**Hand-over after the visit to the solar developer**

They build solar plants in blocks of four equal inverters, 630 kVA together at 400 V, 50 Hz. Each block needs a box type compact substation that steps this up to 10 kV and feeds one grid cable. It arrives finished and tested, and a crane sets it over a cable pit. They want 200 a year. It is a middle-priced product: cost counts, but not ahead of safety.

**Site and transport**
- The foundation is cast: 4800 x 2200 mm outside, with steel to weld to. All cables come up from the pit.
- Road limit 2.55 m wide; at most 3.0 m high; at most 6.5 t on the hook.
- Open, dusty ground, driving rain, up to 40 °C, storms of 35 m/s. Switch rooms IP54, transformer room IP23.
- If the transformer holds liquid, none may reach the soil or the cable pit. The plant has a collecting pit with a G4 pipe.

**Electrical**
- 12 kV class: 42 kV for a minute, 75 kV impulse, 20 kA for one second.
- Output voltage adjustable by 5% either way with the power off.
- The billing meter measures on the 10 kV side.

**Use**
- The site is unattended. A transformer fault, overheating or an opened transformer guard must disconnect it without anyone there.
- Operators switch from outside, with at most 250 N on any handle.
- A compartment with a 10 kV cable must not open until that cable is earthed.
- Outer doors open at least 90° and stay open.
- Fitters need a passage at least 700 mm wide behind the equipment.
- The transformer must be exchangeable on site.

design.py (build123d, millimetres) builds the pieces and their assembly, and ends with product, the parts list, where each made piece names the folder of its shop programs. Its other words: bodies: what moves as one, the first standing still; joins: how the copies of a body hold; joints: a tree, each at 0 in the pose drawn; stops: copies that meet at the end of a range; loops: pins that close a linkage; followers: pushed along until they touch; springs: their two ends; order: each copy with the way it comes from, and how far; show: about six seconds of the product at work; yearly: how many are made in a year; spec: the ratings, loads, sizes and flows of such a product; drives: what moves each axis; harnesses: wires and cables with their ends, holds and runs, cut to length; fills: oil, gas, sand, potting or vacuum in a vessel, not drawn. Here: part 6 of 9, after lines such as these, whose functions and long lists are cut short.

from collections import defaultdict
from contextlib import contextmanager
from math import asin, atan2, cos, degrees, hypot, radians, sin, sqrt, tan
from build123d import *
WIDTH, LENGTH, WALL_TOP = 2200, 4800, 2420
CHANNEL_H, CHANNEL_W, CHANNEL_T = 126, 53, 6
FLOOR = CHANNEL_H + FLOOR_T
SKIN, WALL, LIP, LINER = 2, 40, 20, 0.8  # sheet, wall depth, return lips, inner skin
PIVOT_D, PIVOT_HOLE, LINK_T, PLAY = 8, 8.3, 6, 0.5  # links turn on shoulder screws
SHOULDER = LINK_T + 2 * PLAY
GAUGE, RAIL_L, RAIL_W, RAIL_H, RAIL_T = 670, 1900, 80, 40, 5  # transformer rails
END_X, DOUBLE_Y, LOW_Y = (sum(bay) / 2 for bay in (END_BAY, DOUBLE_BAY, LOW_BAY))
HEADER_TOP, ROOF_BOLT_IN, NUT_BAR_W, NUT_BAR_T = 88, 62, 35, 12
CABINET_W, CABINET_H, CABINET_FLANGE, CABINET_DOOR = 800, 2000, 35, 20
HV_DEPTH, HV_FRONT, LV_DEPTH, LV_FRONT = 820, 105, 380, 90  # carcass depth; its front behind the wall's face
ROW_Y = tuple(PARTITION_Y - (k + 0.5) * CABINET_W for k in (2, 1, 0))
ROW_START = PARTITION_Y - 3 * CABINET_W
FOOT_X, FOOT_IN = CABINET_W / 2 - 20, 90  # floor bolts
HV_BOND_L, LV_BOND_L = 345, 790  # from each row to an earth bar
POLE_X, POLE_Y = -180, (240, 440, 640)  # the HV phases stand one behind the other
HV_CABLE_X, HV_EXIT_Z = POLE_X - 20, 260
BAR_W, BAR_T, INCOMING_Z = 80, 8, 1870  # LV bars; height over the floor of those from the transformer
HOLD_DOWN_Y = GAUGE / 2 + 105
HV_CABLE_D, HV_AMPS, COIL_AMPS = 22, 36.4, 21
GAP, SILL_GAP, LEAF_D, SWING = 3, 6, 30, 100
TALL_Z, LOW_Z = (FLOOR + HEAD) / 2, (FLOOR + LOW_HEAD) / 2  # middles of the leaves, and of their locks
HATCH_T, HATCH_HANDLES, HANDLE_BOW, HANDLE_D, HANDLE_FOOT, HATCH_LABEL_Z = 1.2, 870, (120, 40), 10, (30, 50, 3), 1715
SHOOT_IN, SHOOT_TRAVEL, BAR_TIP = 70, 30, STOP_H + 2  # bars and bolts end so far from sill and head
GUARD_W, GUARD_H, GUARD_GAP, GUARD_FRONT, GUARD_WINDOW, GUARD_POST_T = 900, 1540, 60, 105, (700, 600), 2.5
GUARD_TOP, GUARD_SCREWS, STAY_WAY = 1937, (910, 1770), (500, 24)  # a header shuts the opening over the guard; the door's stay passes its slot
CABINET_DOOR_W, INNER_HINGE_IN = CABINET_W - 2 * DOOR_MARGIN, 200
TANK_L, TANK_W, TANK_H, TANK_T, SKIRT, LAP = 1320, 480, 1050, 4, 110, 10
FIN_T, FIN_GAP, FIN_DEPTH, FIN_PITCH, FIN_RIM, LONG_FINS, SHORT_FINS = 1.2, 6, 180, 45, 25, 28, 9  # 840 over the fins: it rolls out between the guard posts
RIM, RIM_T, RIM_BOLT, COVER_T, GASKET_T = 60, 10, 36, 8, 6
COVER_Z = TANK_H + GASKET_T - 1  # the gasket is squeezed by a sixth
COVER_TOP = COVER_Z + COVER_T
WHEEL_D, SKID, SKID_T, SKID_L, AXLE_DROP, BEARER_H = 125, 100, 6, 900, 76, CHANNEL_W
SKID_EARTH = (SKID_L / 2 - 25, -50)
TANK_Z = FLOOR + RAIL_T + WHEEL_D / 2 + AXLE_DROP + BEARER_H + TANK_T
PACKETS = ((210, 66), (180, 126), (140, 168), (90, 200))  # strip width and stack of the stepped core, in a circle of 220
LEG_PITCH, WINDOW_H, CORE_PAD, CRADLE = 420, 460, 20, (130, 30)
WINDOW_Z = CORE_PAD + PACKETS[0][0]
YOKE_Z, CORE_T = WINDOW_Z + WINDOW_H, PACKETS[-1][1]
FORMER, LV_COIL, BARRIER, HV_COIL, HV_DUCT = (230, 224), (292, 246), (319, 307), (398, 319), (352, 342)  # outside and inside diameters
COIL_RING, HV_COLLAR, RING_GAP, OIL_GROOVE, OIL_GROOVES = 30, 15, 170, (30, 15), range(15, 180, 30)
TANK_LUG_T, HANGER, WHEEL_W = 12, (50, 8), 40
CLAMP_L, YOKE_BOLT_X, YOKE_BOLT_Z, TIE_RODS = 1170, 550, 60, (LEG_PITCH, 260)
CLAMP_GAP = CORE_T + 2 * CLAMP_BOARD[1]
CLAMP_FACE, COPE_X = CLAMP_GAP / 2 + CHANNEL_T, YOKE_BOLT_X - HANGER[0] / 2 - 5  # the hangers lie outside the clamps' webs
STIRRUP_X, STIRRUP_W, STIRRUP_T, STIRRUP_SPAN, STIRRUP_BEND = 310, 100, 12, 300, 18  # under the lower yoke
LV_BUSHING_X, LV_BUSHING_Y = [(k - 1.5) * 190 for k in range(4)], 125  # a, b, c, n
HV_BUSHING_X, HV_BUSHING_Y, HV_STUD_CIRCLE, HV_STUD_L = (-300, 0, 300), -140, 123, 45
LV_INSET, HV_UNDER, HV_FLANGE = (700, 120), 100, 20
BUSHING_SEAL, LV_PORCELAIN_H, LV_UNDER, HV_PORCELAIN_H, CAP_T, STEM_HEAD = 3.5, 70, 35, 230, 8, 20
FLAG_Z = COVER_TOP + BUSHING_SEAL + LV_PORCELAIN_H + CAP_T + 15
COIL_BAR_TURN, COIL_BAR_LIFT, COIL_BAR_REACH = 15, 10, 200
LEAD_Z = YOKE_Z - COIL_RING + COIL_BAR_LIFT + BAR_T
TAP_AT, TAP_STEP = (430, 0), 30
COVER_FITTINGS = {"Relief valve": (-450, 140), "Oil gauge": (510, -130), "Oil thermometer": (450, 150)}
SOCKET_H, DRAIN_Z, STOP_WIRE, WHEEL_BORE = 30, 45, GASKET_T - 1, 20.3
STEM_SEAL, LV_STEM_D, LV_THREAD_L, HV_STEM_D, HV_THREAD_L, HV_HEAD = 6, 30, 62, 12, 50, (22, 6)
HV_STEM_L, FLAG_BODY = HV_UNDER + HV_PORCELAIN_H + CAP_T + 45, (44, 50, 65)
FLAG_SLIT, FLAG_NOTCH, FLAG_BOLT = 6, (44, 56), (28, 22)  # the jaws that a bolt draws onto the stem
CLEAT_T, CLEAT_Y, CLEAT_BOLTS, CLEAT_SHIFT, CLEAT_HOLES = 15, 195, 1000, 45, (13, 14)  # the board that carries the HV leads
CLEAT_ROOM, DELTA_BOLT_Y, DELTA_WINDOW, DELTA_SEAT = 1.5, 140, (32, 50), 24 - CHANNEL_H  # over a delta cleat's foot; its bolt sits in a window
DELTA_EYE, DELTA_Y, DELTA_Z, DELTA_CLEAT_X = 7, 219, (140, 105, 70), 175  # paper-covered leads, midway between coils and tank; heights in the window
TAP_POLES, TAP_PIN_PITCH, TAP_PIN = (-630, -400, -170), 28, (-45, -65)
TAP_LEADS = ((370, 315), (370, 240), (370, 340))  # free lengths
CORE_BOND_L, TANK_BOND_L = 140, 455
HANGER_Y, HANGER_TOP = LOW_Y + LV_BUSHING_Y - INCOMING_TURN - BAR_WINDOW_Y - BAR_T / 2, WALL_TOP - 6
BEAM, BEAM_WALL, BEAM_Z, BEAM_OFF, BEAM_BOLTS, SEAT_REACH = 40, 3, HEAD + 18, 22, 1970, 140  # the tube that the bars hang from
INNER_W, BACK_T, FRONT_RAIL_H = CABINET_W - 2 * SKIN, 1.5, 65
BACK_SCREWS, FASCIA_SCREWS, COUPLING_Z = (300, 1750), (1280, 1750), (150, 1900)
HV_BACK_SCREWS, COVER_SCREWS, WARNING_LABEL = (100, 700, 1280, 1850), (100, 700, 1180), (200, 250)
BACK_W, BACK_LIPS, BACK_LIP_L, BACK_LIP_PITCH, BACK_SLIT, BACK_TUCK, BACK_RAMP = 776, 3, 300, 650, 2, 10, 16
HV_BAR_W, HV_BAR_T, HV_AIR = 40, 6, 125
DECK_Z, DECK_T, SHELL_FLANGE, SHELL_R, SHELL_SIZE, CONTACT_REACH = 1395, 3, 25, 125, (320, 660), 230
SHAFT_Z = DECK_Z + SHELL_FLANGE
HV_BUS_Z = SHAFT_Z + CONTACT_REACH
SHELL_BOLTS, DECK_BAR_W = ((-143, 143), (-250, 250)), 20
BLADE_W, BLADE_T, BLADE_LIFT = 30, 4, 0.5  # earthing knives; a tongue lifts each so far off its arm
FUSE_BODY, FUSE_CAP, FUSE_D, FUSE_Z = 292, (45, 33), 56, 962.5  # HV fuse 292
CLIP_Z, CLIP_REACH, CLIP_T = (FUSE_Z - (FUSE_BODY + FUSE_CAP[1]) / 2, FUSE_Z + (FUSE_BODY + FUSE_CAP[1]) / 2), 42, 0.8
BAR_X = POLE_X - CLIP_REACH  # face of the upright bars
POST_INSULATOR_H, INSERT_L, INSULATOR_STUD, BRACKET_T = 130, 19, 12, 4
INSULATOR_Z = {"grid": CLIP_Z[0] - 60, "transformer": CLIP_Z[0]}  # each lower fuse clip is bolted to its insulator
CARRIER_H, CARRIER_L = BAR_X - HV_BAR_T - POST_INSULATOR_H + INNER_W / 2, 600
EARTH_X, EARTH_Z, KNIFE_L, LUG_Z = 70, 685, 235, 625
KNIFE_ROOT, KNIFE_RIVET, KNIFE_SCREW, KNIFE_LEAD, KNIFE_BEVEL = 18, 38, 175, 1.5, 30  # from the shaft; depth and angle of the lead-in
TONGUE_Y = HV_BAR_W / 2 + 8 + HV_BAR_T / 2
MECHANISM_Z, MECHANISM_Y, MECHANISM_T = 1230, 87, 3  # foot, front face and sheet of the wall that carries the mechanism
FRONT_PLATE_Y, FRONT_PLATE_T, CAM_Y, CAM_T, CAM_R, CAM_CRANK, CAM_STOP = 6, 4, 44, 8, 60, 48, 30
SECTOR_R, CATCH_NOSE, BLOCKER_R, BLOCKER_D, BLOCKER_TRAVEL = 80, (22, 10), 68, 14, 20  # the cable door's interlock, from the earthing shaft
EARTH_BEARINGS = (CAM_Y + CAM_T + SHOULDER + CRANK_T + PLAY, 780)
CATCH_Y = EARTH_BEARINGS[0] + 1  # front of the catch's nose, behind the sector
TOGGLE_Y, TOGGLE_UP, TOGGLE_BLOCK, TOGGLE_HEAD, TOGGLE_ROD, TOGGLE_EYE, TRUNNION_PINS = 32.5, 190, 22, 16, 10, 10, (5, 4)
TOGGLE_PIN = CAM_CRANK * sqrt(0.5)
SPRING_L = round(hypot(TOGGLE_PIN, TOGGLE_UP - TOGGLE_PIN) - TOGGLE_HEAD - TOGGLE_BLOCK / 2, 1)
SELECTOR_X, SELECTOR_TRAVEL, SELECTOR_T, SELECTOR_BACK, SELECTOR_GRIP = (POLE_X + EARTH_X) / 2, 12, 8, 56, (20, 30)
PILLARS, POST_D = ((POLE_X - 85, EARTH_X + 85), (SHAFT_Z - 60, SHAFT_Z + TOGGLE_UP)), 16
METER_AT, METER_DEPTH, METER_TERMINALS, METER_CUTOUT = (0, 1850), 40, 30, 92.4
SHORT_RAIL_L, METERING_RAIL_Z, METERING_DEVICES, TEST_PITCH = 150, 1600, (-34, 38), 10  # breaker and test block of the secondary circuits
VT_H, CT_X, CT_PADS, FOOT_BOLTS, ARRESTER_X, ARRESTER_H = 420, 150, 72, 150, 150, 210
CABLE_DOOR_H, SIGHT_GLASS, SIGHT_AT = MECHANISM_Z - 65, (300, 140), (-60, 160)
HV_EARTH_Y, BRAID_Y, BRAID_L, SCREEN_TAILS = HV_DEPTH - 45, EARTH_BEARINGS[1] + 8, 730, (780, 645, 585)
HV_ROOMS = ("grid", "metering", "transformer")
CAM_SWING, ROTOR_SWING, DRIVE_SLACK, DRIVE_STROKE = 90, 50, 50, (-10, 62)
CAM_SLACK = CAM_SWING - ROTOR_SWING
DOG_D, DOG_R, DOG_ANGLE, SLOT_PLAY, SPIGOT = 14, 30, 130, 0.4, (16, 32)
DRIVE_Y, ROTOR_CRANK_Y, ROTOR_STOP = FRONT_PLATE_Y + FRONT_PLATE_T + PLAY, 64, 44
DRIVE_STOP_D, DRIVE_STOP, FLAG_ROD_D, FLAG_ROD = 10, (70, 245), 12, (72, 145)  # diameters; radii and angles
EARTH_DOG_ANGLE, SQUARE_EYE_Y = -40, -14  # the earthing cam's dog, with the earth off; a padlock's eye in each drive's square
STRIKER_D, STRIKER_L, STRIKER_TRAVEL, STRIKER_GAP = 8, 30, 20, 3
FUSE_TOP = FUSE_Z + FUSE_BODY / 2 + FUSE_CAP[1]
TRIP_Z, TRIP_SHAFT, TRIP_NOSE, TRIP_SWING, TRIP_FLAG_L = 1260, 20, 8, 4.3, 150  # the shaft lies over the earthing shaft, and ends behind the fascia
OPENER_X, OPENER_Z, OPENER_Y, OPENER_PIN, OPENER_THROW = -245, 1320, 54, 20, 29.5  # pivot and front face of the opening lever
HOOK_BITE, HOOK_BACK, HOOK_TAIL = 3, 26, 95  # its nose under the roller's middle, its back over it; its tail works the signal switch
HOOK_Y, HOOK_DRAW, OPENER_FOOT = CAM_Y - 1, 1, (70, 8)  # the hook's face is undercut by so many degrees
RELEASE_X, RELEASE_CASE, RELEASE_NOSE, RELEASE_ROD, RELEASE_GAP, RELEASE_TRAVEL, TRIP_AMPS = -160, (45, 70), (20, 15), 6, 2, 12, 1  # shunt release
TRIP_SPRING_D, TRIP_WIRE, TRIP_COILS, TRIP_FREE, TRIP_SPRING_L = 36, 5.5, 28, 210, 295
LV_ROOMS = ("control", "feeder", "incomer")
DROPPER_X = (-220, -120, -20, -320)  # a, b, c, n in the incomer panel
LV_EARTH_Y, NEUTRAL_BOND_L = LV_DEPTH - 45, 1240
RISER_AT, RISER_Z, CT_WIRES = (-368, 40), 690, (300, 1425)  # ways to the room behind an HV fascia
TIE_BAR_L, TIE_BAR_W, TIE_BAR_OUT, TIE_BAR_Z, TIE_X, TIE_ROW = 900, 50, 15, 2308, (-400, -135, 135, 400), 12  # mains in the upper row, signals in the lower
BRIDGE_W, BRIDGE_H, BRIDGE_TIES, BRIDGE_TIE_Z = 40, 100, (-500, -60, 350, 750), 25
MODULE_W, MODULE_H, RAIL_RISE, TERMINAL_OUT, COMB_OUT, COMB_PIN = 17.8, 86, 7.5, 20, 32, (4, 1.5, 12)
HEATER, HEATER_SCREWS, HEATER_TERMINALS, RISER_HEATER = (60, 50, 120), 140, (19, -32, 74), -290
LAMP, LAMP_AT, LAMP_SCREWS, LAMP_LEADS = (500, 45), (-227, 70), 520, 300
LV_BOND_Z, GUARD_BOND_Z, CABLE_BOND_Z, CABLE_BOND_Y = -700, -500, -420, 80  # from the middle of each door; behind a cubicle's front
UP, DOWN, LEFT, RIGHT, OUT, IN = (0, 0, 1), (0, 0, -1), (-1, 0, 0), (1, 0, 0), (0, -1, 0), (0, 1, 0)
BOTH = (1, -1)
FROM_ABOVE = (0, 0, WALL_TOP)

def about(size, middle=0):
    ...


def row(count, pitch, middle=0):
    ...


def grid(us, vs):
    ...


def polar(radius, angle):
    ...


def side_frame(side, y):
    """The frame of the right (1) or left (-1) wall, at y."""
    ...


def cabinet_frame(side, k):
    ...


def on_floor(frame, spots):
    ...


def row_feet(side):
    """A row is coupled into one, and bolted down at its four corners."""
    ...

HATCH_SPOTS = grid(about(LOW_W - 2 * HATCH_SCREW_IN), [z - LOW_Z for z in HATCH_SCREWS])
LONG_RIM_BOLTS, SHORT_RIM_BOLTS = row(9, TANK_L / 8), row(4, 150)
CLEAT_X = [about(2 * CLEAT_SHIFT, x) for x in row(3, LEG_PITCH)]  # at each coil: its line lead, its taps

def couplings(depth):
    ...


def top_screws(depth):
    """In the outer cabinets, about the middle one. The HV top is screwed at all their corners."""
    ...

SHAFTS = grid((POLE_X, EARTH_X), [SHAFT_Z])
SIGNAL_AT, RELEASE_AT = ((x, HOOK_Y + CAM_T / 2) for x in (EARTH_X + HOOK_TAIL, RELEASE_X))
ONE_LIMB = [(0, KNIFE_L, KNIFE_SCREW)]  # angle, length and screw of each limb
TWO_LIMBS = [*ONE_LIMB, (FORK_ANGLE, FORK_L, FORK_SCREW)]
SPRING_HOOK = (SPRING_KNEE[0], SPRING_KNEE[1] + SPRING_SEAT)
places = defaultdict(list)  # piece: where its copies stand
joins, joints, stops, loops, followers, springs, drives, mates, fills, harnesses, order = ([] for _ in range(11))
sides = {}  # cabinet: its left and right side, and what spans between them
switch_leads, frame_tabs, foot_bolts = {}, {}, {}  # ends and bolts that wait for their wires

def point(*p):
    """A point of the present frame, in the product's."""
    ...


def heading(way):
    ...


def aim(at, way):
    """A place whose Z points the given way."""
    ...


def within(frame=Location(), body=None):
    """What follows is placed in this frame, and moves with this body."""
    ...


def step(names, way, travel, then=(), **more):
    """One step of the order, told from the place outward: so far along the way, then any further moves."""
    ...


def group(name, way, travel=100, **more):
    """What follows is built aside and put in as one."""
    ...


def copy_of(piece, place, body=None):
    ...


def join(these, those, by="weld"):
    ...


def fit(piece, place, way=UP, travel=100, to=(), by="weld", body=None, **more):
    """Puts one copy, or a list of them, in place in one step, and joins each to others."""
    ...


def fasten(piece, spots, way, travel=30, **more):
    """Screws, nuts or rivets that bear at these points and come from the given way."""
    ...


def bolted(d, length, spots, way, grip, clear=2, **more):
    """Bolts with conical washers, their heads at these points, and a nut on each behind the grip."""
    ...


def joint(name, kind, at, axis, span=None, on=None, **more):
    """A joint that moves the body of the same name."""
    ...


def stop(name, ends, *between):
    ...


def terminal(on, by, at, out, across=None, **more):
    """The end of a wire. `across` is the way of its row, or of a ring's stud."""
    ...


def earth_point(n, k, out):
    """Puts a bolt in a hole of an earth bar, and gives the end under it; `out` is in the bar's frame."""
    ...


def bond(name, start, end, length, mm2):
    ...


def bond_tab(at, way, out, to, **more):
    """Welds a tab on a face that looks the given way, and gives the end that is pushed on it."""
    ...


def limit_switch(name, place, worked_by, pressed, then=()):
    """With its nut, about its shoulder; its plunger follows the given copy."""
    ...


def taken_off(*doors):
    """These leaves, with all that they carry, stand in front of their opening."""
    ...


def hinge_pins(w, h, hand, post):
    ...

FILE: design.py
def close_transformer_room():
    with within(side_frame(1, LOW_Y)):
        fit("Guard header", Pos(), IN, SEAT_REACH + 5, then=[FROM_ABOVE])
        spots = [(x, GUARD_FRONT, GUARD_SCREWS[1]) for x in about(GUARD_SCREWS[0])]
        fasten("Tapping screw", spots, OUT, 150, then=[FROM_ABOVE], aside=taken_off("right transformer door"))
    fit("Bar beam", Pos(0, HANGER_Y - BEAM_OFF, BEAM_Z), OUT, 60, then=[FROM_ABOVE])
    fasten("Washer bolt M12x60", [(x, HANGER_Y - BEAM_OFF - BEAM / 2, BEAM_Z) for x in about(BEAM_BOLTS)], OUT, 62, then=[FROM_ABOVE])
    with within(side_frame(-1, LOW_Y) * Pos(0, 0, LOW_Z)):
        with group("transformer hatch", OUT, 300):
            sheet = fit("Transformer hatch", Pos())
            fit("Hatch handle", [Pos(x, 0, 0) for x in about(HATCH_HANDLES)], OUT, to=sheet)
            fit("Inlet mat", Pos(), IN, to=sheet, by="rests")
            fit("Warning label", Pos(0, 0, HATCH_LABEL_Z - LOW_Z), OUT, to=sheet, by="glue")
        fasten("Tapping screw", [(x, WALL - HATCH_T, z) for x, z in HATCH_SPOTS], OUT, 60)


def build_tank():
    trough = fit("Tank trough", Pos())
    ends = [fit(piece, Rot(Z=90 - 90 * s) * Pos(TANK_L / 2, 0, 0), (s, 0, 0), to=trough) for piece, s in zip(("Tank end", "Plain tank end"), BOTH)]
    longs = fit("Long fin wall", [Rot(Z=turn) * Pos(0, TANK_W / 2 - FIN_T, SKIRT - LAP) for turn in (0, 180)], to=trough)
    shorts = [fit("Short fin wall", Rot(Z=-90 * s) * Pos(0, TANK_L / 2 - FIN_T, SKIRT - LAP), UP, TANK_H, to=[end, *longs]) for s, end in zip(BOTH, ends)]
    rims = [fit("Long rim", Rot(Z=turn) * Pos(0, TANK_W / 2, TANK_H), to=wall) for turn, wall in zip((0, 180), longs)]
    for s, wall in zip(BOTH, shorts):
        fit("Short rim", Rot(Z=-90 * s) * Pos(0, TANK_L / 2, TANK_H), to=[wall, *rims])
    fit("Tank socket", aim((TANK_L / 2 + TANK_T, 0, DRAIN_Z), RIGHT), RIGHT, to=ends[0])
    fit("Gasket stop", Pos(0, 0, TANK_H + STOP_WIRE / 2), to=rims)
    bearers = fit("Tank bearer", [Pos(x, 0, -TANK_T - BEARER_H) for x in about(GAUGE)], DOWN, to=trough)
    fit("Skid", [Pos(0, y, -TANK_T - BEARER_H) for y in about(GAUGE)], DOWN, to=bearers)
    return trough


def yoke_bolts(z, face):
    """Nothing but the yoke and its boards lies between the clamps: at 25 N m each bolt presses them with 8 kN."""
    fasten("Bolt M16x260", [(x, face, z) for x in about(2 * YOKE_BOLT_X)], IN, 280)
    fasten("Lock nut M16", [(x, -face, z) for x in about(2 * YOKE_BOLT_X)], OUT, 60)


def wind_coil():
    """The foil is wound on a mandrel; barrier and HV winding are wound on it in turn. Returns the foil, its start bar and its finish bar."""

    def wound(piece, on, place=Pos()):
        return fit(piece, place, to=on, by="glue", in_place="wound")

    def sleeve(piece, on, place):
        return fit(piece, place, DOWN, WINDOW_H, to=on, by="glue")

    turns, shorter = [Rot(Z=turn) for turn in about(2 * COIL_BAR_TURN)], Pos(0, 0, HV_COLLAR)
    foil = fit("LV winding", Pos())
    bars = fit("Start bar", turns[0], UP, WINDOW_H, to=foil), fit("Finish bar", turns[1], IN, to=foil)  # cold pressure welds
    sleeve("Coil former", sleeve("Inner duct mat", foil, turns[0]), Pos())
    barrier = wound("Coil barrier", sleeve("Duct mat", foil, turns[1]))
    sleeve("HV duct mat", wound("HV winding", barrier, shorter), shorter * Rot(Z=180))  # it goes in after the third layer
    fit("Coil ring", Rot(Y=180), DOWN, to=foil, by="glue")
    return foil, *bars


def build_active_part():
    with within(Pos(0, 0, WINDOW_Z)):
        yoke, lift = fit("Core yoke", Rot(Y=180)), WINDOW_H + PACKETS[0][0]
        core = [*fit("Outer leg", [Rot(Z=turn) * Pos(LEG_PITCH, 0, 0) for turn in (0, 180)], UP, lift), fit("Middle leg", Pos(), UP, lift)]
        join(core, yoke, "glue")  # the sheets of legs and yokes interleave, clamped and varnished

        def clamp(stack, z, way):
            for s in BOTH:
                place = Pos(0, s * CLAMP_GAP / 2, z) * Rot(Z=90 - 90 * s) * Rot(Y=90 - 90 * way)
                for piece, on in (("Clamp board", [stack]), ("Yoke clamp", [])):
                    fit(piece, place, (0, 0, way), 40, to=on, by="glue", then=[(TANK_L, 0, 0)])

        clamp(yoke, 0, -1)
        yoke_bolts(-YOKE_BOLT_Z, CLAMP_FACE)
        fit("Clamp board", Pos(0, CHANNEL_H / 2, CORE_PAD - WINDOW_Z) * Rot(X=90), DOWN, to=yoke, by="glue")
        fit("Yoke stirrup", [Pos(x, 0, -WINDOW_Z) for x in about(2 * STIRRUP_X)], DOWN, 150, to=["Yoke clamp-1", "Yoke clamp-2"])
        coils, leads = [], Pos(0, 0, LEAD_Z - WINDOW_Z)
        for phase, x in zip("abc", row(3, LEG_PITCH)):
            with within(Pos(x, 0, COIL_RING)), group(f"coil {phase}", UP, lift):
                coils.append(wind_coil())
        foils, starts, finishes = zip(*coils)
        fit("Star bar", leads, IN, 200, to=starts, by="solder")  # laps, brazed by induction over wet packing
        for phase, finish in zip("abc", finishes):
            fit(f"Lead {phase}", leads, IN, 200, to=finish, by="solder")
        for x, foil in zip(row(3, LEG_PITCH), foils):
            fit("Coil ring", Pos(x, 0, WINDOW_H - COIL_RING), UP, PACKETS[0][0] + 50, to=foil, by="glue", then=[(0, -TANK_W, 0)])
        rods = grid(*map(about, TIE_RODS))
        fit("Rod M16x520", [Pos(x, y, WINDOW_H + 30) for x, y in rods], UP, 550)
        for x, y in rods:
            fasten("Lock nut M16", [(x, y, -CHANNEL_T)], DOWN, 40, then=[(0, y, 0)])
        clamp(fit("Core yoke", Pos(0, 0, WINDOW_H), UP, lift, to=core, by="glue"), WINDOW_H, 1)
        fasten("Lock nut M16", [(x, y, WINDOW_H + CHANNEL_T) for x, y in rods], UP, 40)
        fit("Delta cleat", [Pos(x, 0, 0) for x in about(2 * DELTA_CLEAT_X)], OUT)
        fasten("Washer bolt M6x25", [(x, -DELTA_BOLT_Y, DELTA_SEAT) for x in about(2 * DELTA_CLEAT_X)], UP, 28, then=[(40, 0, 0), (0, -TANK_W, 0)])
        fit("Lead cleat", Pos(0, 0, WINDOW_H + CHANNEL_H))
        fasten("Washer bolt M6x25", [(x, -TIE_RODS[1] / 2, WINDOW_H + CHANNEL_H + CLEAT_T) for x in about(CLEAT_BOLTS)], UP, 40)


def build_cover():
    cover = fit("Tank cover", Pos(0, 0, COVER_Z))
    inset = fit("Cover inset", Pos(0, LV_BUSHING_Y, COVER_Z), to=cover)
    fit("Core hanger", [Rot(Z=turn) * Pos(x, CLAMP_FACE + HANGER[1], YOKE_Z + YOKE_BOLT_Z) for turn in (0, 180) for x in about(2 * YOKE_BOLT_X)], DOWN,
        to=cover)
    fit("Tank lug", [Pos(x, 0, COVER_TOP) for x in about(TANK_L - 100)], to=cover)
    fit("Tank socket", [Pos(*at, COVER_TOP) for at in COVER_FITTINGS.values()], to=cover)
    studs = [(x + u, HV_BUSHING_Y + v) for x in HV_BUSHING_X for u, v in (polar(HV_STUD_CIRCLE / 2, 45 + 90 * k) for k in range(4))]
    fit("Weld stud", [Pos(x, y, COVER_TOP + HV_STUD_L) for x, y in studs], to=cover)
    seat = COVER_TOP + BUSHING_SEAL

    def stack(xs, y, parts):
        return [fit(piece, [Pos(x, y, z) for x in xs], way, 450) for piece, z, way in parts]

    hv = stack(HV_BUSHING_X, HV_BUSHING_Y, [("HV bushing gasket", COVER_TOP, UP), ("HV porcelain", seat, UP), ("HV stem", seat - HV_UNDER, DOWN),
                                            ("HV stem seal", seat + HV_PORCELAIN_H - STEM_SEAL + 1, UP),
                                            ("HV cap", seat + HV_PORCELAIN_H, UP), ("Brass nut", seat + HV_PORCELAIN_H + CAP_T, UP)])
    for s in BOTH:
        fit("Bushing clamp", [Pos(x, HV_BUSHING_Y, seat + HV_FLANGE) * Rot(Z=90 - 90 * s) for x in HV_BUSHING_X], UP, 30, then=[(0, s * 500, 0)])
        fasten("Nut M10", [(x, y, seat + HV_FLANGE + 6) for x, y in studs if s * (y - HV_BUSHING_Y) > 0], UP, 20, then=[(0, s * 500, 0)])
    lv = stack(LV_BUSHING_X, LV_BUSHING_Y, [("LV bushing gasket", COVER_TOP, UP), ("LV porcelain", seat, UP), ("LV under porcelain", COVER_Z, DOWN),
                                            ("LV stem", COVER_Z - LV_UNDER, DOWN), ("LV stem seal", seat + LV_PORCELAIN_H - STEM_SEAL + 1, UP),
                                            ("LV cap", seat + LV_PORCELAIN_H, UP),
                                            ("Stem nut", seat + LV_PORCELAIN_H + CAP_T, UP), ("LV flag", FLAG_Z, UP)])
    fasten("Washer bolt M10x40", [(x + FLAG_BODY[0] / 2, LV_BUSHING_Y + FLAG_BOLT[0], FLAG_Z + FLAG_BOLT[1]) for x in LV_BUSHING_X], RIGHT, 42,
           then=[(0, 300, 0)])
    mates.extend([[cover, "tank hole 24/250", point(0, HV_BUSHING_Y, COVER_TOP), heading(UP)],
                  [inset, "tank hole 1/1250", point(LV_BUSHING_X[0], LV_BUSHING_Y, COVER_TOP), heading(UP)],
                  [hv[1][1], "bushing 24/250"], [lv[1][0], "bushing 1/1250"], ["Flexible link-1", "bar end 80"]])
    with within(Pos(*TAP_AT, COVER_Z)):
        unit = [copy_of("Tap changer", Pos()), copy_of("Tap spindle", Pos(), "tap changer")]
        step(unit, DOWN, 300)
        fasten("Tap nut", [(0, 0, COVER_T)], UP, 60)
        with within(body=joint("tap changer", "hinge", (0, 0, 0), UP, about(4 * TAP_STEP), holds_by=unit)):
            fit("Tap lever", Pos(0, 0, 31))
            fasten("Washer bolt M6x12", [(0, 0, 39)], UP)


def connect_windings(last):
    """Six taps from each HV coil to its pole of the tap changer, the delta to the bushings, and the core's one earth."""
    legs, radius, middle = row(3, LEG_PITCH), HV_COIL[0] / 2, WINDOW_Z + WINDOW_H / 2

    def coil_end(k, shift, z, out=OUT, **more):
        return terminal(f"HV winding-{k + 1}", "lead", (legs[k] + shift, -sqrt(radius ** 2 - shift ** 2), z), out, UP, **more)

    def cleat(x):
        return {"cleat": {"by": "Lead cleat-1", "at": point(x, -CLEAT_Y, YOKE_Z + CHANNEL_H + CLEAT_T / 2), "along": heading(UP)}}

    for k, (phase, (line_x, taps_x), taps) in enumerate(zip("ABC", CLEAT_X, TAP_LEADS)):
        pins = terminal("Tap changer-1", "solder", (TAP_AT[0] + TAP_POLES[k], TAP_PIN[0], COVER_Z + TAP_PIN[1]), (0, -0.6, -0.8), RIGHT, pitch=TAP_PIN_PITCH)
        harnesses.append({"name": f"Taps {phase}", "after": last, "ends": {"coil": coil_end(k, 3 * CLEAT_SHIFT, middle + 60, pitch=8), "pole": pins},
                          "holds": cleat(taps_x), "runs": [{"via": run(["coil", "cleat", "pole"], taps), "cover": "brown tape"}],
                          "wires": [[f"{phase}{n + 1}", f"coil.{n}", f"pole.{n}", "10 mm2 brown PTFE", *[COIL_AMPS] * (n in (3, 5))] for n in range(1, 7)]})
        # The delta is of solid paper-covered copper in crepe paper tube, bent to shape; it keeps 15 of oil from coils, clamps and tank.
        other, low, high, foot = (k + 1) % 3, WINDOW_Z + DELTA_Z[k], middle + 160, COVER_TOP + BUSHING_SEAL - HV_UNDER - HV_HEAD[1]
        ends = {"start": coil_end(k, -2 * CLEAT_SHIFT, high), "finish": coil_end(other, -2 * CLEAT_SHIFT, low),
                "stem": terminal(f"HV stem-{k + 1}", "solder", (HV_BUSHING_X[k], HV_BUSHING_Y, foot), DOWN)}
        eyes = {f"eye {n + 1}": {"by": f"Delta cleat-{n + 1}", "at": point(about(2 * DELTA_CLEAT_X)[n], -DELTA_Y, low), "along": heading(RIGHT)}
                for n in range(*sorted((k, other)))}
        holds = {**cleat(line_x), **eyes, "fork": {"at": point(line_x, -DELTA_Y, YOKE_Z), "along": heading(UP)}}
        ways = [["start", point(legs[k] - 2 * CLEAT_SHIFT, -DELTA_Y, high), point(line_x, -DELTA_Y, YOKE_Z - 30), "fork"],
                ["finish", point(legs[other] - 2 * CLEAT_SHIFT, -DELTA_Y, low), *eyes, point(line_x, -DELTA_Y, low), "fork"],
                ["fork", "cleat", point(line_x, -CLEAT_Y, foot - 90), point(HV_BUSHING_X[k], HV_BUSHING_Y, foot - 45), "stem"]]
        harnesses.append({"name": f"Delta {phase}", "after": last, "ends": ends, "holds": holds,
                          "runs": [{"via": way, "dressed": True, "cover": "brown sleeve"} for way in ways],
                          "wires": [[f"L{3 - k}", f"{end}.1", "stem.1", "10 mm2 brown solid paper", COIL_AMPS] for end in ("start", "finish")]})
    strip = terminal("Core yoke-2", "weld", (CLEAT_BOLTS / 2 - 110, PACKETS[1][1] / 2, YOKE_Z + 160), IN)
    spot = (CLEAT_BOLTS / 2, TIE_RODS[1] / 2, YOKE_Z + CHANNEL_H)
    bolt, = fasten("Washer bolt M6x12", [spot], UP, then=[(0, 300, 0)])
    bond("Core bond", strip, terminal(bolt, "ring M6", spot, LEFT, UP), CORE_BOND_L, 10)


def build_transformer():
    axle_z, floor_z = -TANK_T - BEARER_H - AXLE_DROP, FLOOR - TANK_Z
    with within(Pos(0, LOW_Y, TANK_Z)):
        with group("transformer", UP, WALL_TOP):
            trough = build_tank()
            for s in BOTH:
                with within(Rot(Z=90 - 90 * s) * Pos(0, GAUGE / 2, 0)):
                    for x in about(GAUGE):
                        wheel = joint(f"wheel {len(places['Wheel']) + 1}", "hinge", (x, 0, axle_z), IN)
                        fit("Wheel", aim((x, 0, axle_z), IN), DOWN, 150, body=wheel)
                    fasten("Bolt M20x140", [(x, -SKID / 2, axle_z) for x in about(GAUGE)], OUT, 150)
                    fit("Hold down", [Pos(x, SKID / 2, floor_z) for x in about(GAUGE)], IN)
                    fasten("Lock nut M20", [(x, SKID / 2 + SKID_T, axle_z) for x in about(GAUGE)], IN)
            fasten("Drain valve", [(TANK_L / 2 + TANK_T + SOCKET_H, 0, DRAIN_Z)], RIGHT)
            fit("Core pad", [Pos(x, 0, 0) for x in about(2 * LEG_PITCH)], UP, TANK_H + 50, to=trough, by="glue")
            fit("Cover gasket", Pos(0, 0, TANK_H))
            with group("core, coils and cover", UP, TANK_H + 50):
                build_active_part()
                with group("tank cover", UP, 300):
                    build_cover()
                yoke_bolts(YOKE_Z + YOKE_BOLT_Z, CLAMP_FACE + HANGER[1])
                bolts = fasten("Washer bolt M12x30", [(x, LV_BUSHING_Y, COVER_Z - LV_UNDER - STEM_HEAD - BAR_T) for x in LV_BUSHING_X], DOWN, 70,
                               then=[(0, -TANK_W, 0)])
                connect_windings(bolts[-1])
            for s in BOTH:
                for spots, away in ((grid(LONG_RIM_BOLTS, [s * (TANK_W / 2 + RIM_BOLT)]), IN), (grid([s * (TANK_L / 2 + RIM_BOLT)], SHORT_RIM_BOLTS), RIGHT)):
                    fasten("Washer bolt M10x25", [(x, y, COVER_TOP) for x, y in spots], UP, 32, then=[tuple(250 * s * v for v in away)])
            for piece, at in COVER_FITTINGS.items():
                fit(piece, Pos(*at, COVER_TOP + SOCKET_H), UP, 200)
            fills.append({"in": trough, "of": "mineral oil", "litres": 500})
        for s in BOTH:
            fasten("Washer bolt M12x30", [(x, s * HOLD_DOWN_Y, floor_z + SKID_T) for x in about(GAUGE)], UP, 32, then=[(0, s * 60, 0), FROM_ABOVE])
        spot = (SKID_EARTH[0], (GAUGE - SKID) / 2, SKID_EARTH[1] - TANK_T - BEARER_H)
        bolt, = bolted(10, 20, [spot], OUT, SKID_T, then=[(1000, 0, 0)])
        bond("Tank bond", terminal(bolt, "ring M10", spot, RIGHT, OUT), earth_point(1, 1, RIGHT), TANK_BOND_L, 70)


def carcass(depth, left, right, between):
    """Two sides, spot-welded to the front rail and to what spans between them. Returns the sides and those copies."""
    first = fit(left, Pos(-CABINET_W / 2, 0, 0))
    rail = fit("Cabinet rail", Pos(0, SKIN, FRONT_RAIL_H / 2 + 5), RIGHT, to=first)
    spans = [fit(piece, place, RIGHT, to=first) for piece, place in between]
    return first, fit(right, Pos(CABINET_W / 2, depth, 0) * Rot(Z=180), RIGHT, to=[rail, *spans]), *spans


def bolt_down(side):
    with within(cabinet_frame(side, 1)):
        for (x, y), (u, v) in zip(row_feet(side), grid((40, -40), (-300, 300))):
            fasten("Washer bolt M10x20", [(x, y, SKIN)], UP, 100, then=[(u, 0, 0), (0, v, 0), FROM_ABOVE])


def side_rail(z):
    return Pos(-INNER_W / 2, POLE_Y[1], z) * Rot(Y=90)


def riser_bar(side):
    fit("Riser bar", Pos(-INNER_W / 2, RISER_AT[1], RISER_Z) * Rot(Z=-90) * Rot(Y=-90), RIGHT, to=side)


def cubicle_heater_frame():
    return Pos(TIE_BAR_OUT - INNER_W / 2, RISER_AT[1], RISER_Z + RISER_HEATER) * Rot(Z=90)


def heater(place, screw="Tapping screw"):
    with within(place):
        fit("Cabinet heater", Pos(), OUT)
        fasten(screw, [(0, -SKIN, z) for z in about(HEATER_SCREWS)], OUT)


def post_insulators(z):
    fasten("Post insulator", [(CARRIER_H - INNER_W / 2, y, z) for y in POLE_Y], RIGHT, 20)


def on_pole(piece, z, way=RIGHT, travel=60, x=POLE_X, **more):
    return fit(piece, [Pos(x, y, z) for y in POLE_Y], way, travel, **more)


def short_rail(place, plate, devices):
    """Spot-welds a rail on a plate and snaps devices (piece, place) on it."""
    with within(place):
        rail = fit("Short rail", Pos(), OUT, to=plate)
        for piece, x in devices:
            fit(piece, Pos(x, -RAIL_RISE, 0), OUT, to=rail, by="snap")


def fuses():
    """Returns their strikers."""
    clips = [clip for z in CLIP_Z for clip in on_pole("Fuse clip", z, x=BAR_X)]
    lower, upper = ([(BAR_X + CLIP_T, y, z) for y in POLE_Y] for z in CLIP_Z)
    fasten("Washer bolt M10x20", lower, RIGHT)
    bolted(10, 20, upper, RIGHT, CLIP_T + HV_BAR_T)
    links, strikers = [], []
    for n, y in enumerate(POLE_Y, 1):
        links.append(copy_of("HV fuse", Pos(POLE_X, y, FUSE_Z)))
        strikers.append(copy_of("Fuse striker", Pos(POLE_X, y, FUSE_TOP), f"striker {n}"))
        step([links[-1], strikers[-1]], RIGHT, 80)
        joint(f"striker {n}", "slide", (POLE_X, y, FUSE_TOP - 3), UP, (0, STRIKER_TRAVEL), holds_by=[links[-1], strikers[-1]])
        stop(f"striker {n}", (0, STRIKER_TRAVEL), links[-1], strikers[-1])
    for pair in zip(clips, 2 * links):
        join(*pair, "clamp")
    mates.extend([[links[0], "HV fuse 292"], [clips[0], "HV clips 292", point(POLE_X, POLE_Y[0], FUSE_Z), heading(UP)]])
    return strikers

def load_switch(room):
    with within(Pos(POLE_X, POLE_Y[1], SHAFT_Z)):
        step([copy_of("Load switch", Pos()), copy_of("Switch rotor", Pos(), f"{room} switch")], UP, CABINET_H - SHAFT_Z + CONTACT_REACH + 20)
        fit("Deck nut bar", [Pos(x, 0, -SHELL_FLANGE - DECK_T - NUT_BAR_T) for x in SHELL_BOLTS[0]], DOWN, 40, then=[(0, HV_DEPTH, 0)])
        fasten("Washer bolt M8x65", [(x, y, SHELL_FLANGE) for x, y in grid(*SHELL_BOLTS)], UP, 67)


def sprung_knives(forked):
    """Riveted at the root; near each tip a screw and spring draw the pair together."""
    near, far = ([y + TONGUE_Y + s * (HV_BAR_T / 2 + BLADE_T) for y in POLE_Y] for s in (-1, 1))
    fit("Forked knife" if forked else "Earthing knife", [Pos(0, y, 0) * Rot(Z=180) * Rot(X=90) for y in near], UP, KNIFE_L)
    fit("Tapped forked knife" if forked else "Tapped knife", [Pos(0, y, 0) * Rot(X=90) for y in far], UP, KNIFE_L)
    fasten("Rivet 8x14", [(0, y, KNIFE_RIVET) for y in near], OUT)
    for angle, _, screw in TWO_LIMBS if forked else ONE_LIMB:
        x, z = polar(screw, 90 - angle)
        fasten("Knife spring", [(x, y, z) for y in near], OUT)
        fasten("Knife screw", [(x, y - BLADE_T, z) for y in far], OUT, 50)


def door_blocker(room, bracket):
    name, place = f"{room} door blocker", Pos(-BLOCKER_R, 0, 0)
    unit = [copy_of("Blocker case", place), copy_of("Blocker bolt", place, name)]
    step(unit, LEFT, 60)
    join(unit[0], bracket)
    joint(name, "slide", (-BLOCKER_R, CATCH_Y + 20, 0), OUT, (0, BLOCKER_TRAVEL))
    stop(name, (0, BLOCKER_TRAVEL), *unit)
    followers.append({"joint": name, "between": [unit[1], f"Door catch-{len(places['Blocker bolt'])}"], "toward": 1})


def earthing_knives(room, side):
    """In the transformer's cubicle they are forked, and earth both ends of the fuses."""
    name, (front, rear), forked = f"{room} earthing knives", EARTH_BEARINGS, room == "transformer"
    with within(Pos(EARTH_X, 0, EARTH_Z)), group(name, LEFT, 50, then=[(0, -HV_DEPTH, 0)]):
        with within(body=name):
            shaft = fit("Earthing shaft", Pos())
            for y in POLE_Y:
                fit("Forked arm" if forked else "Knife arm", Pos(0, y + TONGUE_Y, 0), IN, HV_DEPTH, to=shaft)
        door_blocker(room, fit("Interlock bracket", Pos(0, front, 0), OUT, to=side))
        fit("Earthing bracket", Pos(0, rear + BRACKET_T, 0) * Rot(X=180), IN, to=side)
        with within(body=name):
            fit("Earthing crank", Pos(0, front - PLAY, 0) * Rot(Y=45), OUT, to=shaft)
            sprung_knives(forked)


def mechanism_posts(wall):
    """Returns the shafts' bosses."""
    fit("Selector guide", Pos(SELECTOR_X, 0, SHAFT_Z), OUT, to=wall)
    fit("Mechanism pillar", [aim((x, MECHANISM_Y, z), OUT) for x, z in grid(*PILLARS)], OUT, to=wall)
    return [fit(piece, Pos(x, 0, z), OUT, to=wall) for piece, (x, z) in zip(("Switch boss", "Shaft boss"), SHAFTS)]


def rotor_crank(room, peg):
    name = joint(f"{room} switch", "hinge", (POLE_X, MECHANISM_Y - 7, SHAFT_Z), OUT, (0, ROTOR_SWING), after={f"{room} cam": CAM_SLACK})
    with within(Pos(POLE_X, 0, SHAFT_Z), name), group(f"{name} crank", OUT, 200):
        shaft, back, (x, z) = fit("Switch shaft", Pos()), ROTOR_CRANK_Y + CAM_T, polar(*FLAG_ROD)
        crank = fit("Rotor crank", Pos(0, ROTOR_CRANK_Y, 0), OUT, to=shaft)
        fit("Position rod", aim((x, back, z), IN), OUT, to=crank)
        if room == "transformer":
            roller, = fasten("Track roller", [(-TOGGLE_PIN, ROTOR_CRANK_Y, -TOGGLE_PIN)], OUT)
            fasten("Lock nut M6", [(-TOGGLE_PIN, back, -TOGGLE_PIN)], IN)
            followers.append({"joint": name, "between": [roller, "Opening lever-1"], "pushed": True})
    stop(name, (0, ROTOR_SWING), crank, peg)


def switch_open(room):
    return {f"{room} cam": CAM_SLACK, f"{room} switch": ROTOR_SWING}


def snap_drive(room):
    """The cam turns loose on the drive; its dog couples both to the rotor. Returns the cam's joint, which counts from the rotor."""
    (u, v), (x, z) = polar(DOG_R, DOG_ANGLE), polar(*DRIVE_STOP)
    with within(Pos(POLE_X, 0, SHAFT_Z)), group(f"{room} drive", OUT, 200):
        with within(body=joint(f"{room} drive", "hinge", (0, FRONT_PLATE_Y + 2, 0), OUT, DRIVE_STROKE)):
            shaft = fit("Switch drive", Pos())
            plate = fit("Drive plate", Pos(0, DRIVE_Y, 0), OUT, to=shaft)  # the welds between plate and shaft lie in chamfers, dressed flush
            pin = fit("Drive stop", aim((x, DRIVE_Y + CAM_T, z), IN), OUT, to=plate)
        name = joint(f"{room} cam", "hinge", (0, CAM_Y + CAM_T / 2, 0), OUT, (0, CAM_SLACK), on=f"{room} switch", after={f"{room} switch": 0})
        with within(body=name), group(name, IN):
            cam = fit("Switch cam", Pos(0, CAM_Y + CAM_T / 2, 0) * Rot(Y=CAM_SWING))
            hub = fit("Cam hub", Pos(0, CAM_Y, 0), OUT, to=cam)
            dog = fit("Cam dog", aim((u, ROTOR_CRANK_Y + CAM_T, v), IN), IN, to=[cam, hub])
    n = len(places["Rotor crank"])
    followers.append({"joint": f"{room} drive", "between": [plate, dog], "pushed": True})
    stop(f"{room} drive", DRIVE_STROKE, pin, f"Mechanism plate-{n}")
    stop(name, (0, CAM_SLACK), dog, f"Rotor crank-{n}")
    return name


def mechanism(room, peg):
    """Two over-centre toggles, and the selector between their cams."""
    earth, selector, knives, rod = (f"{room} {part}" for part in ("earthing", "selector", "earthing knives", "earthing link"))
    joint(selector, "slide", (SELECTOR_X, CAM_Y + CAM_T / 2, SHAFT_Z), LEFT, (0, SELECTOR_TRAVEL), after=switch_open(room))
    joint(earth, "hinge", (EARTH_X, CAM_Y + CAM_T / 2, SHAFT_Z), OUT, (0, CAM_SWING), after=switch_open(room) | {selector: SELECTOR_TRAVEL})
    joint(knives, "hinge", (EARTH_X, EARTH_BEARINGS[0], EARTH_Z), OUT)
    upper, lower = (EARTH_X + TOGGLE_PIN, CAM_Y + CAM_T, SHAFT_Z - TOGGLE_PIN), (EARTH_X + TOGGLE_PIN, CAM_Y + CAM_T + SHOULDER, EARTH_Z - TOGGLE_PIN)
    joint(rod, "hinge", upper, OUT, on=earth)
    loops.append({"between": [rod, knives], "at": point(*lower), "axis": heading(OUT)})
    lean = Rot(Y=-degrees(atan2(TOGGLE_PIN, TOGGLE_UP - TOGGLE_PIN)))
    snap = snap_drive(room)
    drive = joint(f"{earth} drive", "hinge", (EARTH_X, FRONT_PLATE_Y + 2, SHAFT_Z), OUT, (-DRIVE_SLACK, CAM_SWING))
    with group(drive, OUT, 200):
        with within(Pos(EARTH_X, 0, SHAFT_Z), drive):
            shaft = fit("Earthing drive", Pos())
            plate = fit("Earthing plate", Pos(0, DRIVE_Y, 0), OUT, to=shaft)  # welded in a chamfer, dressed flush
            with within(body=earth), group(f"{earth} cam", IN, 150):
                cam = fit("Switch cam", Pos(0, CAM_Y + CAM_T / 2, 0) * Rot(Z=180))
                hub = fit("Earthing hub", Pos(0, CAM_Y, 0) * Rot(Y=-EARTH_DOG_ANGLE), OUT, to=cam)
        fit("Earthing link", Pos(lower[0], upper[1] + PLAY, lower[2]), IN, body=rod)
        fasten("Pivot screw", [upper], IN, body=earth)
    followers.append({"joint": drive, "between": [plate, hub], "pushed": True})
    stop(earth, (0, CAM_SWING), cam, peg)
    for name, x in ((snap, POLE_X), (earth, EARTH_X)):
        pin, anchor = Pos(x + TOGGLE_PIN, TOGGLE_Y, SHAFT_Z + TOGGLE_PIN) * lean, Pos(x, TOGGLE_Y, SHAFT_Z + TOGGLE_UP) * lean
        with within(anchor):
            block_body = joint(f"{name} trunnion", "hinge", (0, 0, 0), OUT)
            rod_body = joint(f"{name} toggle", "slide", (0, 0, 0), UP, on=block_body)
        with group(f"{name} toggle", OUT, 120):
            with within(pin, rod_body):
                fit("Toggle rod", Pos())
                spring = fit("Toggle spring", Pos(0, 0, TOGGLE_HEAD), UP, TOGGLE_UP)
                springs.append({"copy": spring, "from": [rod_body, point(0, 0, TOGGLE_HEAD)], "to": [block_body, point(0, 0, TOGGLE_HEAD + SPRING_L)]})
                loops.append({"between": [rod_body, name], "at": point(0, 0, 0), "axis": heading(OUT)})
            with within(anchor, block_body):
                fit("Trunnion", Pos())
        fasten("Toggle screw", [(x + TOGGLE_PIN, CAM_Y, SHAFT_Z + TOGGLE_PIN)], OUT, 60, body=name)
    fasten("Pivot screw", [lower], OUT, 80, body=knives)
    slide = fit("Selector", Pos(SELECTOR_X + SELECTOR_TRAVEL / 2, 0, SHAFT_Z), OUT, body=selector)
    stop(selector, (0, SELECTOR_TRAVEL), slide, fit("Mechanism plate", Pos(0, FRONT_PLATE_Y, 0), OUT))
    fasten("Washer bolt M6x12", [(x, FRONT_PLATE_Y, z) for x, z in grid(*PILLARS)], OUT)


def opening_lever(wall):
    """The lever that throws the transformer's switch open, with its spring. Returns its latch roller."""
    name, foot = "opening lever", (SPRING_HOOK[0], CAM_T / 2, SPRING_HOOK[1])
    with within(Pos(OPENER_X, OPENER_Y, OPENER_Z)):
        fit("Opener pivot", aim((0, MECHANISM_Y - OPENER_Y, 0), OUT), OUT, to=wall)
        with within(body=name), group(name, OUT):
            lever = fit("Opening lever", Pos())
            fit("Cocking shaft", Pos(0, -OPENER_Y, 0), OUT, to=lever)
            roller, = fasten("Track roller", [(0, 0, TRIP_Z - OPENER_Z)], OUT)
            fasten("Lock nut M6", [(0, CAM_T, TRIP_Z - OPENER_Z)], IN)
        with within(Pos(*foot)):
            fit("Spring lug", Pos(0, 0, TRIP_SPRING_L), OUT, to=wall)
            springs.append({"copy": fit("Opening spring", Rot(Z=90), OUT), "from": [name, point(0, 0, 0)], "to": ["station", point(0, 0, TRIP_SPRING_L)]})
    stop(name, [OPENER_THROW], lever, f"Mechanism pillar-{len(places['Mechanism pillar']) - 3}")
    return roller


def shunt_release(place):
    """Opens the transformer's switch when the guard is opened or the oil is too hot. Returns its plunger."""
    name = "shunt release"
    with within(place):
        unit = [copy_of("Shunt release", Pos()), copy_of("Release plunger", Pos(), name)]
        step(unit, DOWN, 60)
        fit("Release nut", Pos(0, 0, MECHANISM_T), UP, 40)
        joint(name, "slide", (0, 0, 7), UP, (0, RELEASE_TRAVEL), holds_by=unit)
        stop(name, (0, RELEASE_TRAVEL), *unit)
        switch_leads[name] = terminal(unit[0], "lead", (-RELEASE_CASE[0] / 2, 0, 15 - RELEASE_CASE[1]), LEFT)
    return unit[1]


def fuse_trip(side, roller):
    """The shaft goes in with its arms hanging, so that they pass the fuse brackets' tongues; the fuses follow."""
    name = "trip shaft"
    with within(Pos(EARTH_X, 0, TRIP_Z)):
        with within(body=name), group(name, IN, HV_DEPTH + 50, turn={"at": point(0, 0, 0), "axis": heading(IN), "angle": -60}):
            shaft = fit("Trip shaft", Pos())
            arms = [fit("Striker arm", Pos(0, y, 0), IN, HV_DEPTH, to=shaft, by="glue") for y in POLE_Y]
        fit("Earthing bracket", Pos(0, EARTH_BEARINGS[1] + BRACKET_T, 0) * Rot(X=180), IN, 10, to=side, then=[(-50, 0, 0), (0, 100, 0)])
        joint(name, "hinge", (0, MECHANISM_Y, 0), IN, (0, TRIP_SWING))
        limit_switch("fuse signal", Pos(HOOK_TAIL, SIGNAL_AT[1], MECHANISM_Z - TRIP_Z), "Trip hook-1", 0)
        plunger = shunt_release(Pos(RELEASE_X - EARTH_X, RELEASE_AT[1], MECHANISM_Z - TRIP_Z))
        hook = fit("Trip hook", Pos(0, HOOK_Y, 0), OUT, to=shaft, body=name)
    followers.extend({"joint": name, "between": list(pair), "pushed": True} for pair in (*zip(arms, fuses()), (hook, plunger)))
    joint("opening lever", "hinge", (OPENER_X, MECHANISM_Y - 12, OPENER_Z), IN, (0, OPENER_THROW), holds_by=[hook, roller],
          after={"striker 1": STRIKER_TRAVEL, "transformer cam": 0})


def switch_cubicle(room):
    sheets = ("HV end side", "HV inner side") if room == "grid" else ("HV inner side", "HV cable side")
    between = [("Mechanism wall" if room == "grid" else "Trip wall", Pos()), ("Switch deck", Pos(0, 0, DECK_Z))]
    left, right, wall, _ = sides[room] = carcass(HV_DEPTH, *sheets, between)
    under, insulator_z = SHAFT_Z - CONTACT_REACH, INSULATOR_Z[room]
    pegs = mechanism_posts(wall)
    fit("Carrier bar", side_rail(insulator_z), RIGHT, to=left)
    riser_bar(left)
    heater(cubicle_heater_frame())
    with within(cable_door_frame()):
        hinge_pins(CABINET_DOOR_W, CABLE_DOOR_H, -1, left)
        frame_tabs[room] = bond_tab((-INNER_W / 2, CABLE_BOND_Y, CABLE_BOND_Z), RIGHT, DOWN, left)
    earthing_knives(room, right)
    load_switch(room)
    rotor_crank(room, pegs[0])
    roller = opening_lever(wall) if room == "transformer" else None
    mechanism(room, pegs[1])
    post_insulators(insulator_z)
    on_pole("Grid dropper" if room == "grid" else "Clip terminal", EARTH_Z, x=BAR_X)
    if room == "grid":
        fasten("Washer bolt M10x20", [(BAR_X, y, insulator_z) for y in POLE_Y], RIGHT)
    else:
        on_pole("Fuse bracket", under)
    fasten("Washer bolt M10x20", [(POLE_X, y, under - HV_BAR_T) for y in POLE_Y], DOWN)
    if room == "transformer":
        fuse_trip(right, roller)


def metering_cubicle():
    left, right, wall = sides["metering"] = carcass(HV_DEPTH, "HV inner side", "HV inner side", [("Metering wall", Pos())])
    riser_bar(left)
    shelf = fit("CT shelf", Pos(0, 0, DECK_Z), LEFT, 50, to=[right, wall], then=[(0, HV_DEPTH, 0)])
    fit("Carrier bar", Pos(CT_X, POLE_Y[1], DECK_Z), IN, HV_DEPTH, to=shelf)
    short_rail(Pos(0, MECHANISM_Y, METERING_RAIL_Z), wall, zip(("Meter breaker", "Test block"), METERING_DEVICES))
    bracket = fit("Meter bracket", Pos(METER_AT[0], 0, METER_AT[1]), OUT, to=wall)
    mates.append([bracket, "cutout 96"])
    on_pole("HV current transformer", DECK_Z + CARRIER_H, UP, CABINET_H - DECK_Z, CT_X)
    foot_bolts["CT"] = fasten("Washer bolt M10x20", [(CT_X, y + off, DECK_Z + CARRIER_H + 8) for y, off in grid(POLE_Y, about(FOOT_BOLTS))], UP,
                              CABINET_H - DECK_Z)
    for bar in ("HV busbar", "HV feeder bar"):
        on_pole(bar, HV_BUS_Z, UP, 20, 0, then=[(2 * CABINET_W, 0, 0)])
    fasten("Washer bolt M10x20", [(x, y, HV_BUS_Z + HV_BAR_T) for x, y in grid(about(CT_PADS, CT_X), POLE_Y)], UP)


def cable_door_frame():
    return Pos(0, 0, MECHANISM_Z - 5 - CABLE_DOOR_H / 2)


def set_floor_rails(floor):
    for k, x in ((0, ARRESTER_X), (1, POLE_X)):
        fit("Carrier bar", cabinet_frame(1, k) * Pos(x, POLE_Y[1], 0), to=floor)
    for side, k, x, y in ((1, 0, 0, HV_EARTH_Y), (1, 2, 0, HV_EARTH_Y), (-1, 1, 0, LV_EARTH_Y), (-1, 2, DROPPER_X[1], LV_EARTH_Y)):
        fit("Earth bar", cabinet_frame(side, k) * Pos(x, y, 0) * Rot(Z=180) * Rot(X=90), to=floor)


def build_hv_row():
    with group("HV row", UP, 60, then=[(-60, 0, 0), FROM_ABOVE]):
        with within(cabinet_frame(1, 1)):
            metering_cubicle()
        for k, way in ((0, LEFT), (2, RIGHT)):
            with within(cabinet_frame(1, k)), group(f"{HV_ROOMS[k]} cubicle", way, CABINET_W):
                switch_cubicle(HV_ROOMS[k])
            with within(cabinet_frame(1, k)):
                for (y, z), away in zip(couplings(HV_DEPTH)[1:3], (FROM_ABOVE, (0, 200, 0))):
                    spot = (-way[0] * INNER_W / 2, y, z)
                    bolt, = bolted(10, 20, [spot], way, 2 * SKIN, 45, then=[away])
                lug = terminal(bolt, "ring M10", spot, DOWN, way)  # the last of these bolts takes the row's bond
        with within(cabinet_frame(1, 1)):
            fasten("Washer bolt M10x20", [(x, y, HV_BUS_Z + HV_BAR_T) for x, y in grid(about(2 * CABINET_W, POLE_X), POLE_Y)], UP)
        fit("Lever ledge", lever_frame(), OUT, to=sides["grid"][0])  # spot welds
    bolt_down(1)
    bond("HV row bond", lug, earth_point(3, 4, RIGHT), HV_BOND_L, 70)
    for n, k in enumerate((0, 2), 2):
        with within(cabinet_frame(1, k)):
            room, spot = HV_ROOMS[k], (EARTH_X, BRAID_Y, EARTH_Z)
            bolt, = fasten("Washer bolt M10x20", [spot], IN, 200, body=f"{room} earthing knives", then=[FROM_ABOVE])
            bond(f"{room.title()} earthing braid", terminal(bolt, "ring M10", spot, (-sqrt(0.5), 0, -sqrt(0.5)), IN), earth_point(n, 0, LEFT), BRAID_L, 50)
    with within(cabinet_frame(1, 0)):
        on_pole("Surge arrester", CARRIER_H, UP, 60, ARRESTER_X)
        fasten("Nut M10", [(ARRESTER_X, y, CARRIER_H + ARRESTER_H) for y in POLE_Y], UP, 32)
    with within(cabinet_frame(1, 1)):
        for y in POLE_Y[::-1]:
            fit("Voltage transformer", Pos(POLE_X, y, CARRIER_H), UP, 40, then=[(0, -y - 300, 0)])
        foot_bolts["VT"] = fasten("Washer bolt M10x20", [(POLE_X, y + off, CARRIER_H + 8) for y, off in grid(POLE_Y, about(FOOT_BOLTS))], UP, VT_H + 50)
        on_pole("Metering dropper", HV_BUS_Z, LEFT)
        bolted(10, 25, [(POLE_X, y, HV_BUS_Z + HV_BAR_T) for y in POLE_Y], UP, 2 * HV_BAR_T)
        fasten("Washer bolt M10x20", [(POLE_X, y, CARRIER_H + VT_H + HV_BAR_T) for y in POLE_Y], UP)
    with within(cabinet_frame(1, 2)):
        fasten("Gland M40", [(INNER_W / 2, y, HV_EXIT_Z) for y in POLE_Y], LEFT, 80, then=[(0, -HV_DEPTH - 200, 0)])
        fasten("Gland nut M40", [(CABINET_W / 2, y, HV_EXIT_Z) for y in POLE_Y], RIGHT, 200, then=[FROM_ABOVE])


def both_leaves_open(room):
    return {f"{room} door handle": 90, f"{room} door": SWING, f"{room} left door upper bolt": SHOOT_TRAVEL,
            f"{room} left door lower bolt": SHOOT_TRAVEL, f"{room} left door": SWING}


def cabinets():
    return [(cabinet_frame(side, k), kind, depth) for side, kind, depth in ((1, "HV", HV_DEPTH), (-1, "LV", LV_DEPTH)) for k in range(3)]


def cover_rows():
    """The tops, and the bridge with its lamp."""
    middles = cabinets()[1::3]
    for frame, kind, _ in middles:
        with within(frame):
            fit(f"{kind} top", Pos(0, 0, CABINET_H), UP, 60, then=[(0, 100, 0), FROM_ABOVE])
    with within(bridge_frame()), group("cable bridge", UP, 400):
        fit("Cable bridge", Pos())
        fit("Aisle lamp", Pos(LAMP_AT[0], BRIDGE_W / 2, LAMP_AT[1]), IN)
        fasten("Tapping screw", [(x, BRIDGE_W / 2 + SKIN, LAMP_AT[1]) for x in about(LAMP_SCREWS, LAMP_AT[0])], IN)
    spots = [spot for frame, _, depth in middles for spot in on_floor(frame, top_screws(depth))]
    fasten("Tapping screw", [(x, y, FLOOR + CABINET_H + BACK_T + SKIN * (y < ROW_START + BRIDGE_W)) for x, y in spots], UP)


def bridge_frame():
    return Pos(0, ROW_Y[0] - FOOT_X, FLOOR + CABINET_H + BACK_T)


def close_backs():
    for (frame, kind, depth), room in zip(cabinets(), HV_ROOMS + LV_ROOMS):
        with within(frame):
            way_out = [((ROW_Y[1] - frame.position.Y) * heading(RIGHT)[1], 0, 0), FROM_ABOVE]
            if kind == "HV":
                fit("HV back" if room == "metering" else "Switch back", Pos(0, depth, 0), IN, then=way_out)
                fasten("Tapping screw", [(x, depth + SKIN, z) for x, z in grid(about(2 * FOOT_X), HV_BACK_SCREWS)], IN)
            else:
                fit("Cabinet back", Pos(0, depth, 0), RIGHT, BACK_TUCK + 1, then=[(0, 100, 0), *way_out])
                fasten("Tapping screw", [(FOOT_X, depth + BACK_T, z) for z in BACK_SCREWS], IN)
